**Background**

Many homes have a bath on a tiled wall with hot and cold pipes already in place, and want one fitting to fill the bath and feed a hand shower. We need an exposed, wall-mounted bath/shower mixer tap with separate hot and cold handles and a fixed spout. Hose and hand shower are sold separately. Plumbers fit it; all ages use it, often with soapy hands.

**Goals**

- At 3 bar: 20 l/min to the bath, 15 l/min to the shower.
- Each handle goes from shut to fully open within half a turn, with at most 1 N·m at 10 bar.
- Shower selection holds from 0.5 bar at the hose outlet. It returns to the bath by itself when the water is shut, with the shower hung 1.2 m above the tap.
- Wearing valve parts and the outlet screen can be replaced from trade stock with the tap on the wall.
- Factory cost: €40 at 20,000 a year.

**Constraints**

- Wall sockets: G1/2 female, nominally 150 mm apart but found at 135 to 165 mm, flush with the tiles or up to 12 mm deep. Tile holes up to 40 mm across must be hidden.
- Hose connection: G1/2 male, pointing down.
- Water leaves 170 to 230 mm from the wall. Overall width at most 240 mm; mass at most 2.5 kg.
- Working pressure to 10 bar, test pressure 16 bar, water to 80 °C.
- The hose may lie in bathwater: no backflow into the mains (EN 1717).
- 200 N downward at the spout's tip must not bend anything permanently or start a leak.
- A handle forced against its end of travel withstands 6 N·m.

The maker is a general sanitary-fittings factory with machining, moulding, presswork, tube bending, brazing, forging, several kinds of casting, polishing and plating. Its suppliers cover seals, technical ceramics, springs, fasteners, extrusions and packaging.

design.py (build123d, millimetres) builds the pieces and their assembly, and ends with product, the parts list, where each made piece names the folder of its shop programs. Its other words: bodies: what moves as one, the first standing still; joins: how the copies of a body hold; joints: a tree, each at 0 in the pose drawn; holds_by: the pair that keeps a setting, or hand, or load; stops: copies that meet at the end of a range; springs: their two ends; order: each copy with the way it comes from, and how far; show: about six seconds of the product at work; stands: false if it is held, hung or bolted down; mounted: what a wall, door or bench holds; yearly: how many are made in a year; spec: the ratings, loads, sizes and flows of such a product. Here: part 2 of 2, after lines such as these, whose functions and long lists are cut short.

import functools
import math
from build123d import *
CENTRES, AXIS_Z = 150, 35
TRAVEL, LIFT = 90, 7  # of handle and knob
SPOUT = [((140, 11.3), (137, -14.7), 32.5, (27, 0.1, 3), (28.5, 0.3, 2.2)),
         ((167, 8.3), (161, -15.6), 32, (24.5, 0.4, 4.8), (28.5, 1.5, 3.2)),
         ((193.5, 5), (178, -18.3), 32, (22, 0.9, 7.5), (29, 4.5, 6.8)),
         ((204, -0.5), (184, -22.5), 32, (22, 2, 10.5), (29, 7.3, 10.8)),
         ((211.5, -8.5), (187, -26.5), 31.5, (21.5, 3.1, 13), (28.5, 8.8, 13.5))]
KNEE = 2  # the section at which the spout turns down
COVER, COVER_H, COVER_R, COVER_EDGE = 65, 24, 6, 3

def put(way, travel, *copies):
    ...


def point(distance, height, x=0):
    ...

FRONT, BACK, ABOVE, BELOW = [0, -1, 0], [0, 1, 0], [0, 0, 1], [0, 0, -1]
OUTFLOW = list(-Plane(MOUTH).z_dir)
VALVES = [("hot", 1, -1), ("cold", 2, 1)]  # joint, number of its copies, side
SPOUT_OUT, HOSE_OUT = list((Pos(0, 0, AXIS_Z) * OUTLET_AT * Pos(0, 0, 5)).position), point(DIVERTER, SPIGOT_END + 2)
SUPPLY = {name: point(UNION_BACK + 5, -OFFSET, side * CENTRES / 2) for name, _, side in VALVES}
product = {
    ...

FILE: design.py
    "order": [
        {"put": ["Body-1"]},
        *[step for name, n, _ in VALVES for step in (
            {"group": f"{name} inlet", "steps": [{"put": [f"Nipple-{n}"]}, put(FRONT, 30, f"Union nut-{n}"), put(FRONT, 12, f"Nipple O-ring-{n}")]},
            put(BACK, 20, f"@{name} inlet"))],
        {"group": "poppet", "steps": [{"put": ["Diverter stem-1"]}, put(BELOW, 10, "Poppet seal-1"), put(ABOVE, 30, "Return spring-1")]},
        {"group": "sleeve", "steps": [{"put": ["Diverter sleeve-1"]}, put(ABOVE, 30, "Sleeve O-ring-1", "Guide O-ring-1"),
                                      put(BELOW, 40, "Diverter O-ring-1"), put(BELOW, 40, "Spring washer-1"), put(BELOW, 50, "@poppet")]},
        put(BELOW, 60, "@sleeve"), put(ABOVE, 20, "Knob-1"),
        {"group": "spigot", "steps": [{"put": ["Hose spigot-1"]}, put(ABOVE, 10, "Spigot O-ring-1")]},
        put(BELOW, 15, "@spigot"),
        *[step for name, n, _ in VALVES for step in (
            {"group": f"{name} stem", "steps": [{"put": [f"Valve stem-{n}"]}, put(FRONT, 35, f"Thrust washer-{n}"),
                                                put(FRONT, 30, f"Stem O-ring-{2 * n - 1}"), put(FRONT, 30, f"Stem O-ring-{2 * n}")]},
            {"group": f"{name} cartridge", "steps": [
                {"put": [f"Cartridge housing-{n}"]}, put(BACK, 55, f"@{name} stem"), put(BELOW, 15, f"Clip-{n}"), put(BACK, 15, f"Moving disc-{n}"),
                put(BACK, 10, f"Fixed disc-{n}"), put(BACK, 10, f"Base seal-{n}"), put(BACK, 30, f"Housing O-ring-{n}")]},
            put(FRONT, 30, f"@{name} cartridge"))],
        {"group": "aerator", "steps": [{"put": ["Aerator housing-1"]}, put([-v for v in OUTFLOW], 15, "Aerator insert-1"), put([-v for v in OUTFLOW], 5, "Aerator washer-1")]},
        put(OUTFLOW, 15, "@aerator"),
        put(FRONT, 15, "Adapter-1", "Adapter-2"), put(FRONT, 20, "Adapter screw-1", "Adapter screw-2"), put(FRONT, 40, "Handle-1", "Handle-2"),
        put(BACK, 12, "Inlet washer-1", "Inlet washer-2"),
        # On site the unions go into the wall first, turned to suit the pipes, and the nuts are run onto them
        *[step for name, n, _ in VALVES for step in (
            {"group": f"{name} union", "steps": [{"put": [f"Wall union-{n}"]}, put(FRONT, 30, f"Cover plate-{n}")]}, put(BACK, 15, f"@{name} union"))],
    ],

    "show": [{"move": {"hot": TRAVEL}, "seconds": 1.2}, {"move": {"cold": TRAVEL}, "seconds": 1.2}, {"move": {"knob.slide": LIFT}, "seconds": 0.8},
             {"move": {"cold": TRAVEL / 2}, "seconds": 1}, {"move": {"hot": 0, "cold": 0}, "seconds": 1.3}, {"move": {"knob.slide": 0}, "seconds": 0.5}],
    "stands": False,
    "mounted": ["Wall union-1", "Wall union-2"],  # the cover plates are also screwed up against the wall
    "spec": {
        "size": [CENTRES + COVER, None, None], "grams": 2160,
        "mates": [["Wall union-1", "G1/2"], ["Wall union-2", "G1/2"], ["Hose spigot-1", "G1/2"]],
        "loads": [{"in": "Body-1", "bar": 16}, *[{"joint": name, "newton_metres": 6} for name, _, _ in VALVES], {"joint": "knob.slide", "newtons": 100},
                  {"on": "Body-1", "newtons": 200, "way": BELOW, "at": point(*SPOUT[KNEE][0])}],
        "flows": [
            *[{"of": "water", "bar": 10, "in": SUPPLY[name], "out": SPOUT_OUT, "open": {name: TRAVEL}, "shut": {name: 0}, "bore": 5.6} for name, _, _ in VALVES],
            *[{"of": "hot water", "bar": 10, "in": SUPPLY["hot"], "out": out, "open": {"hot": TRAVEL, "knob.slide": lift},
               "shut": {"hot": TRAVEL, "knob.slide": LIFT - lift}, "bore": 5.6} for out, lift in ((SPOUT_OUT, 0), (HOSE_OUT, LIFT))],
        ],
    },
}
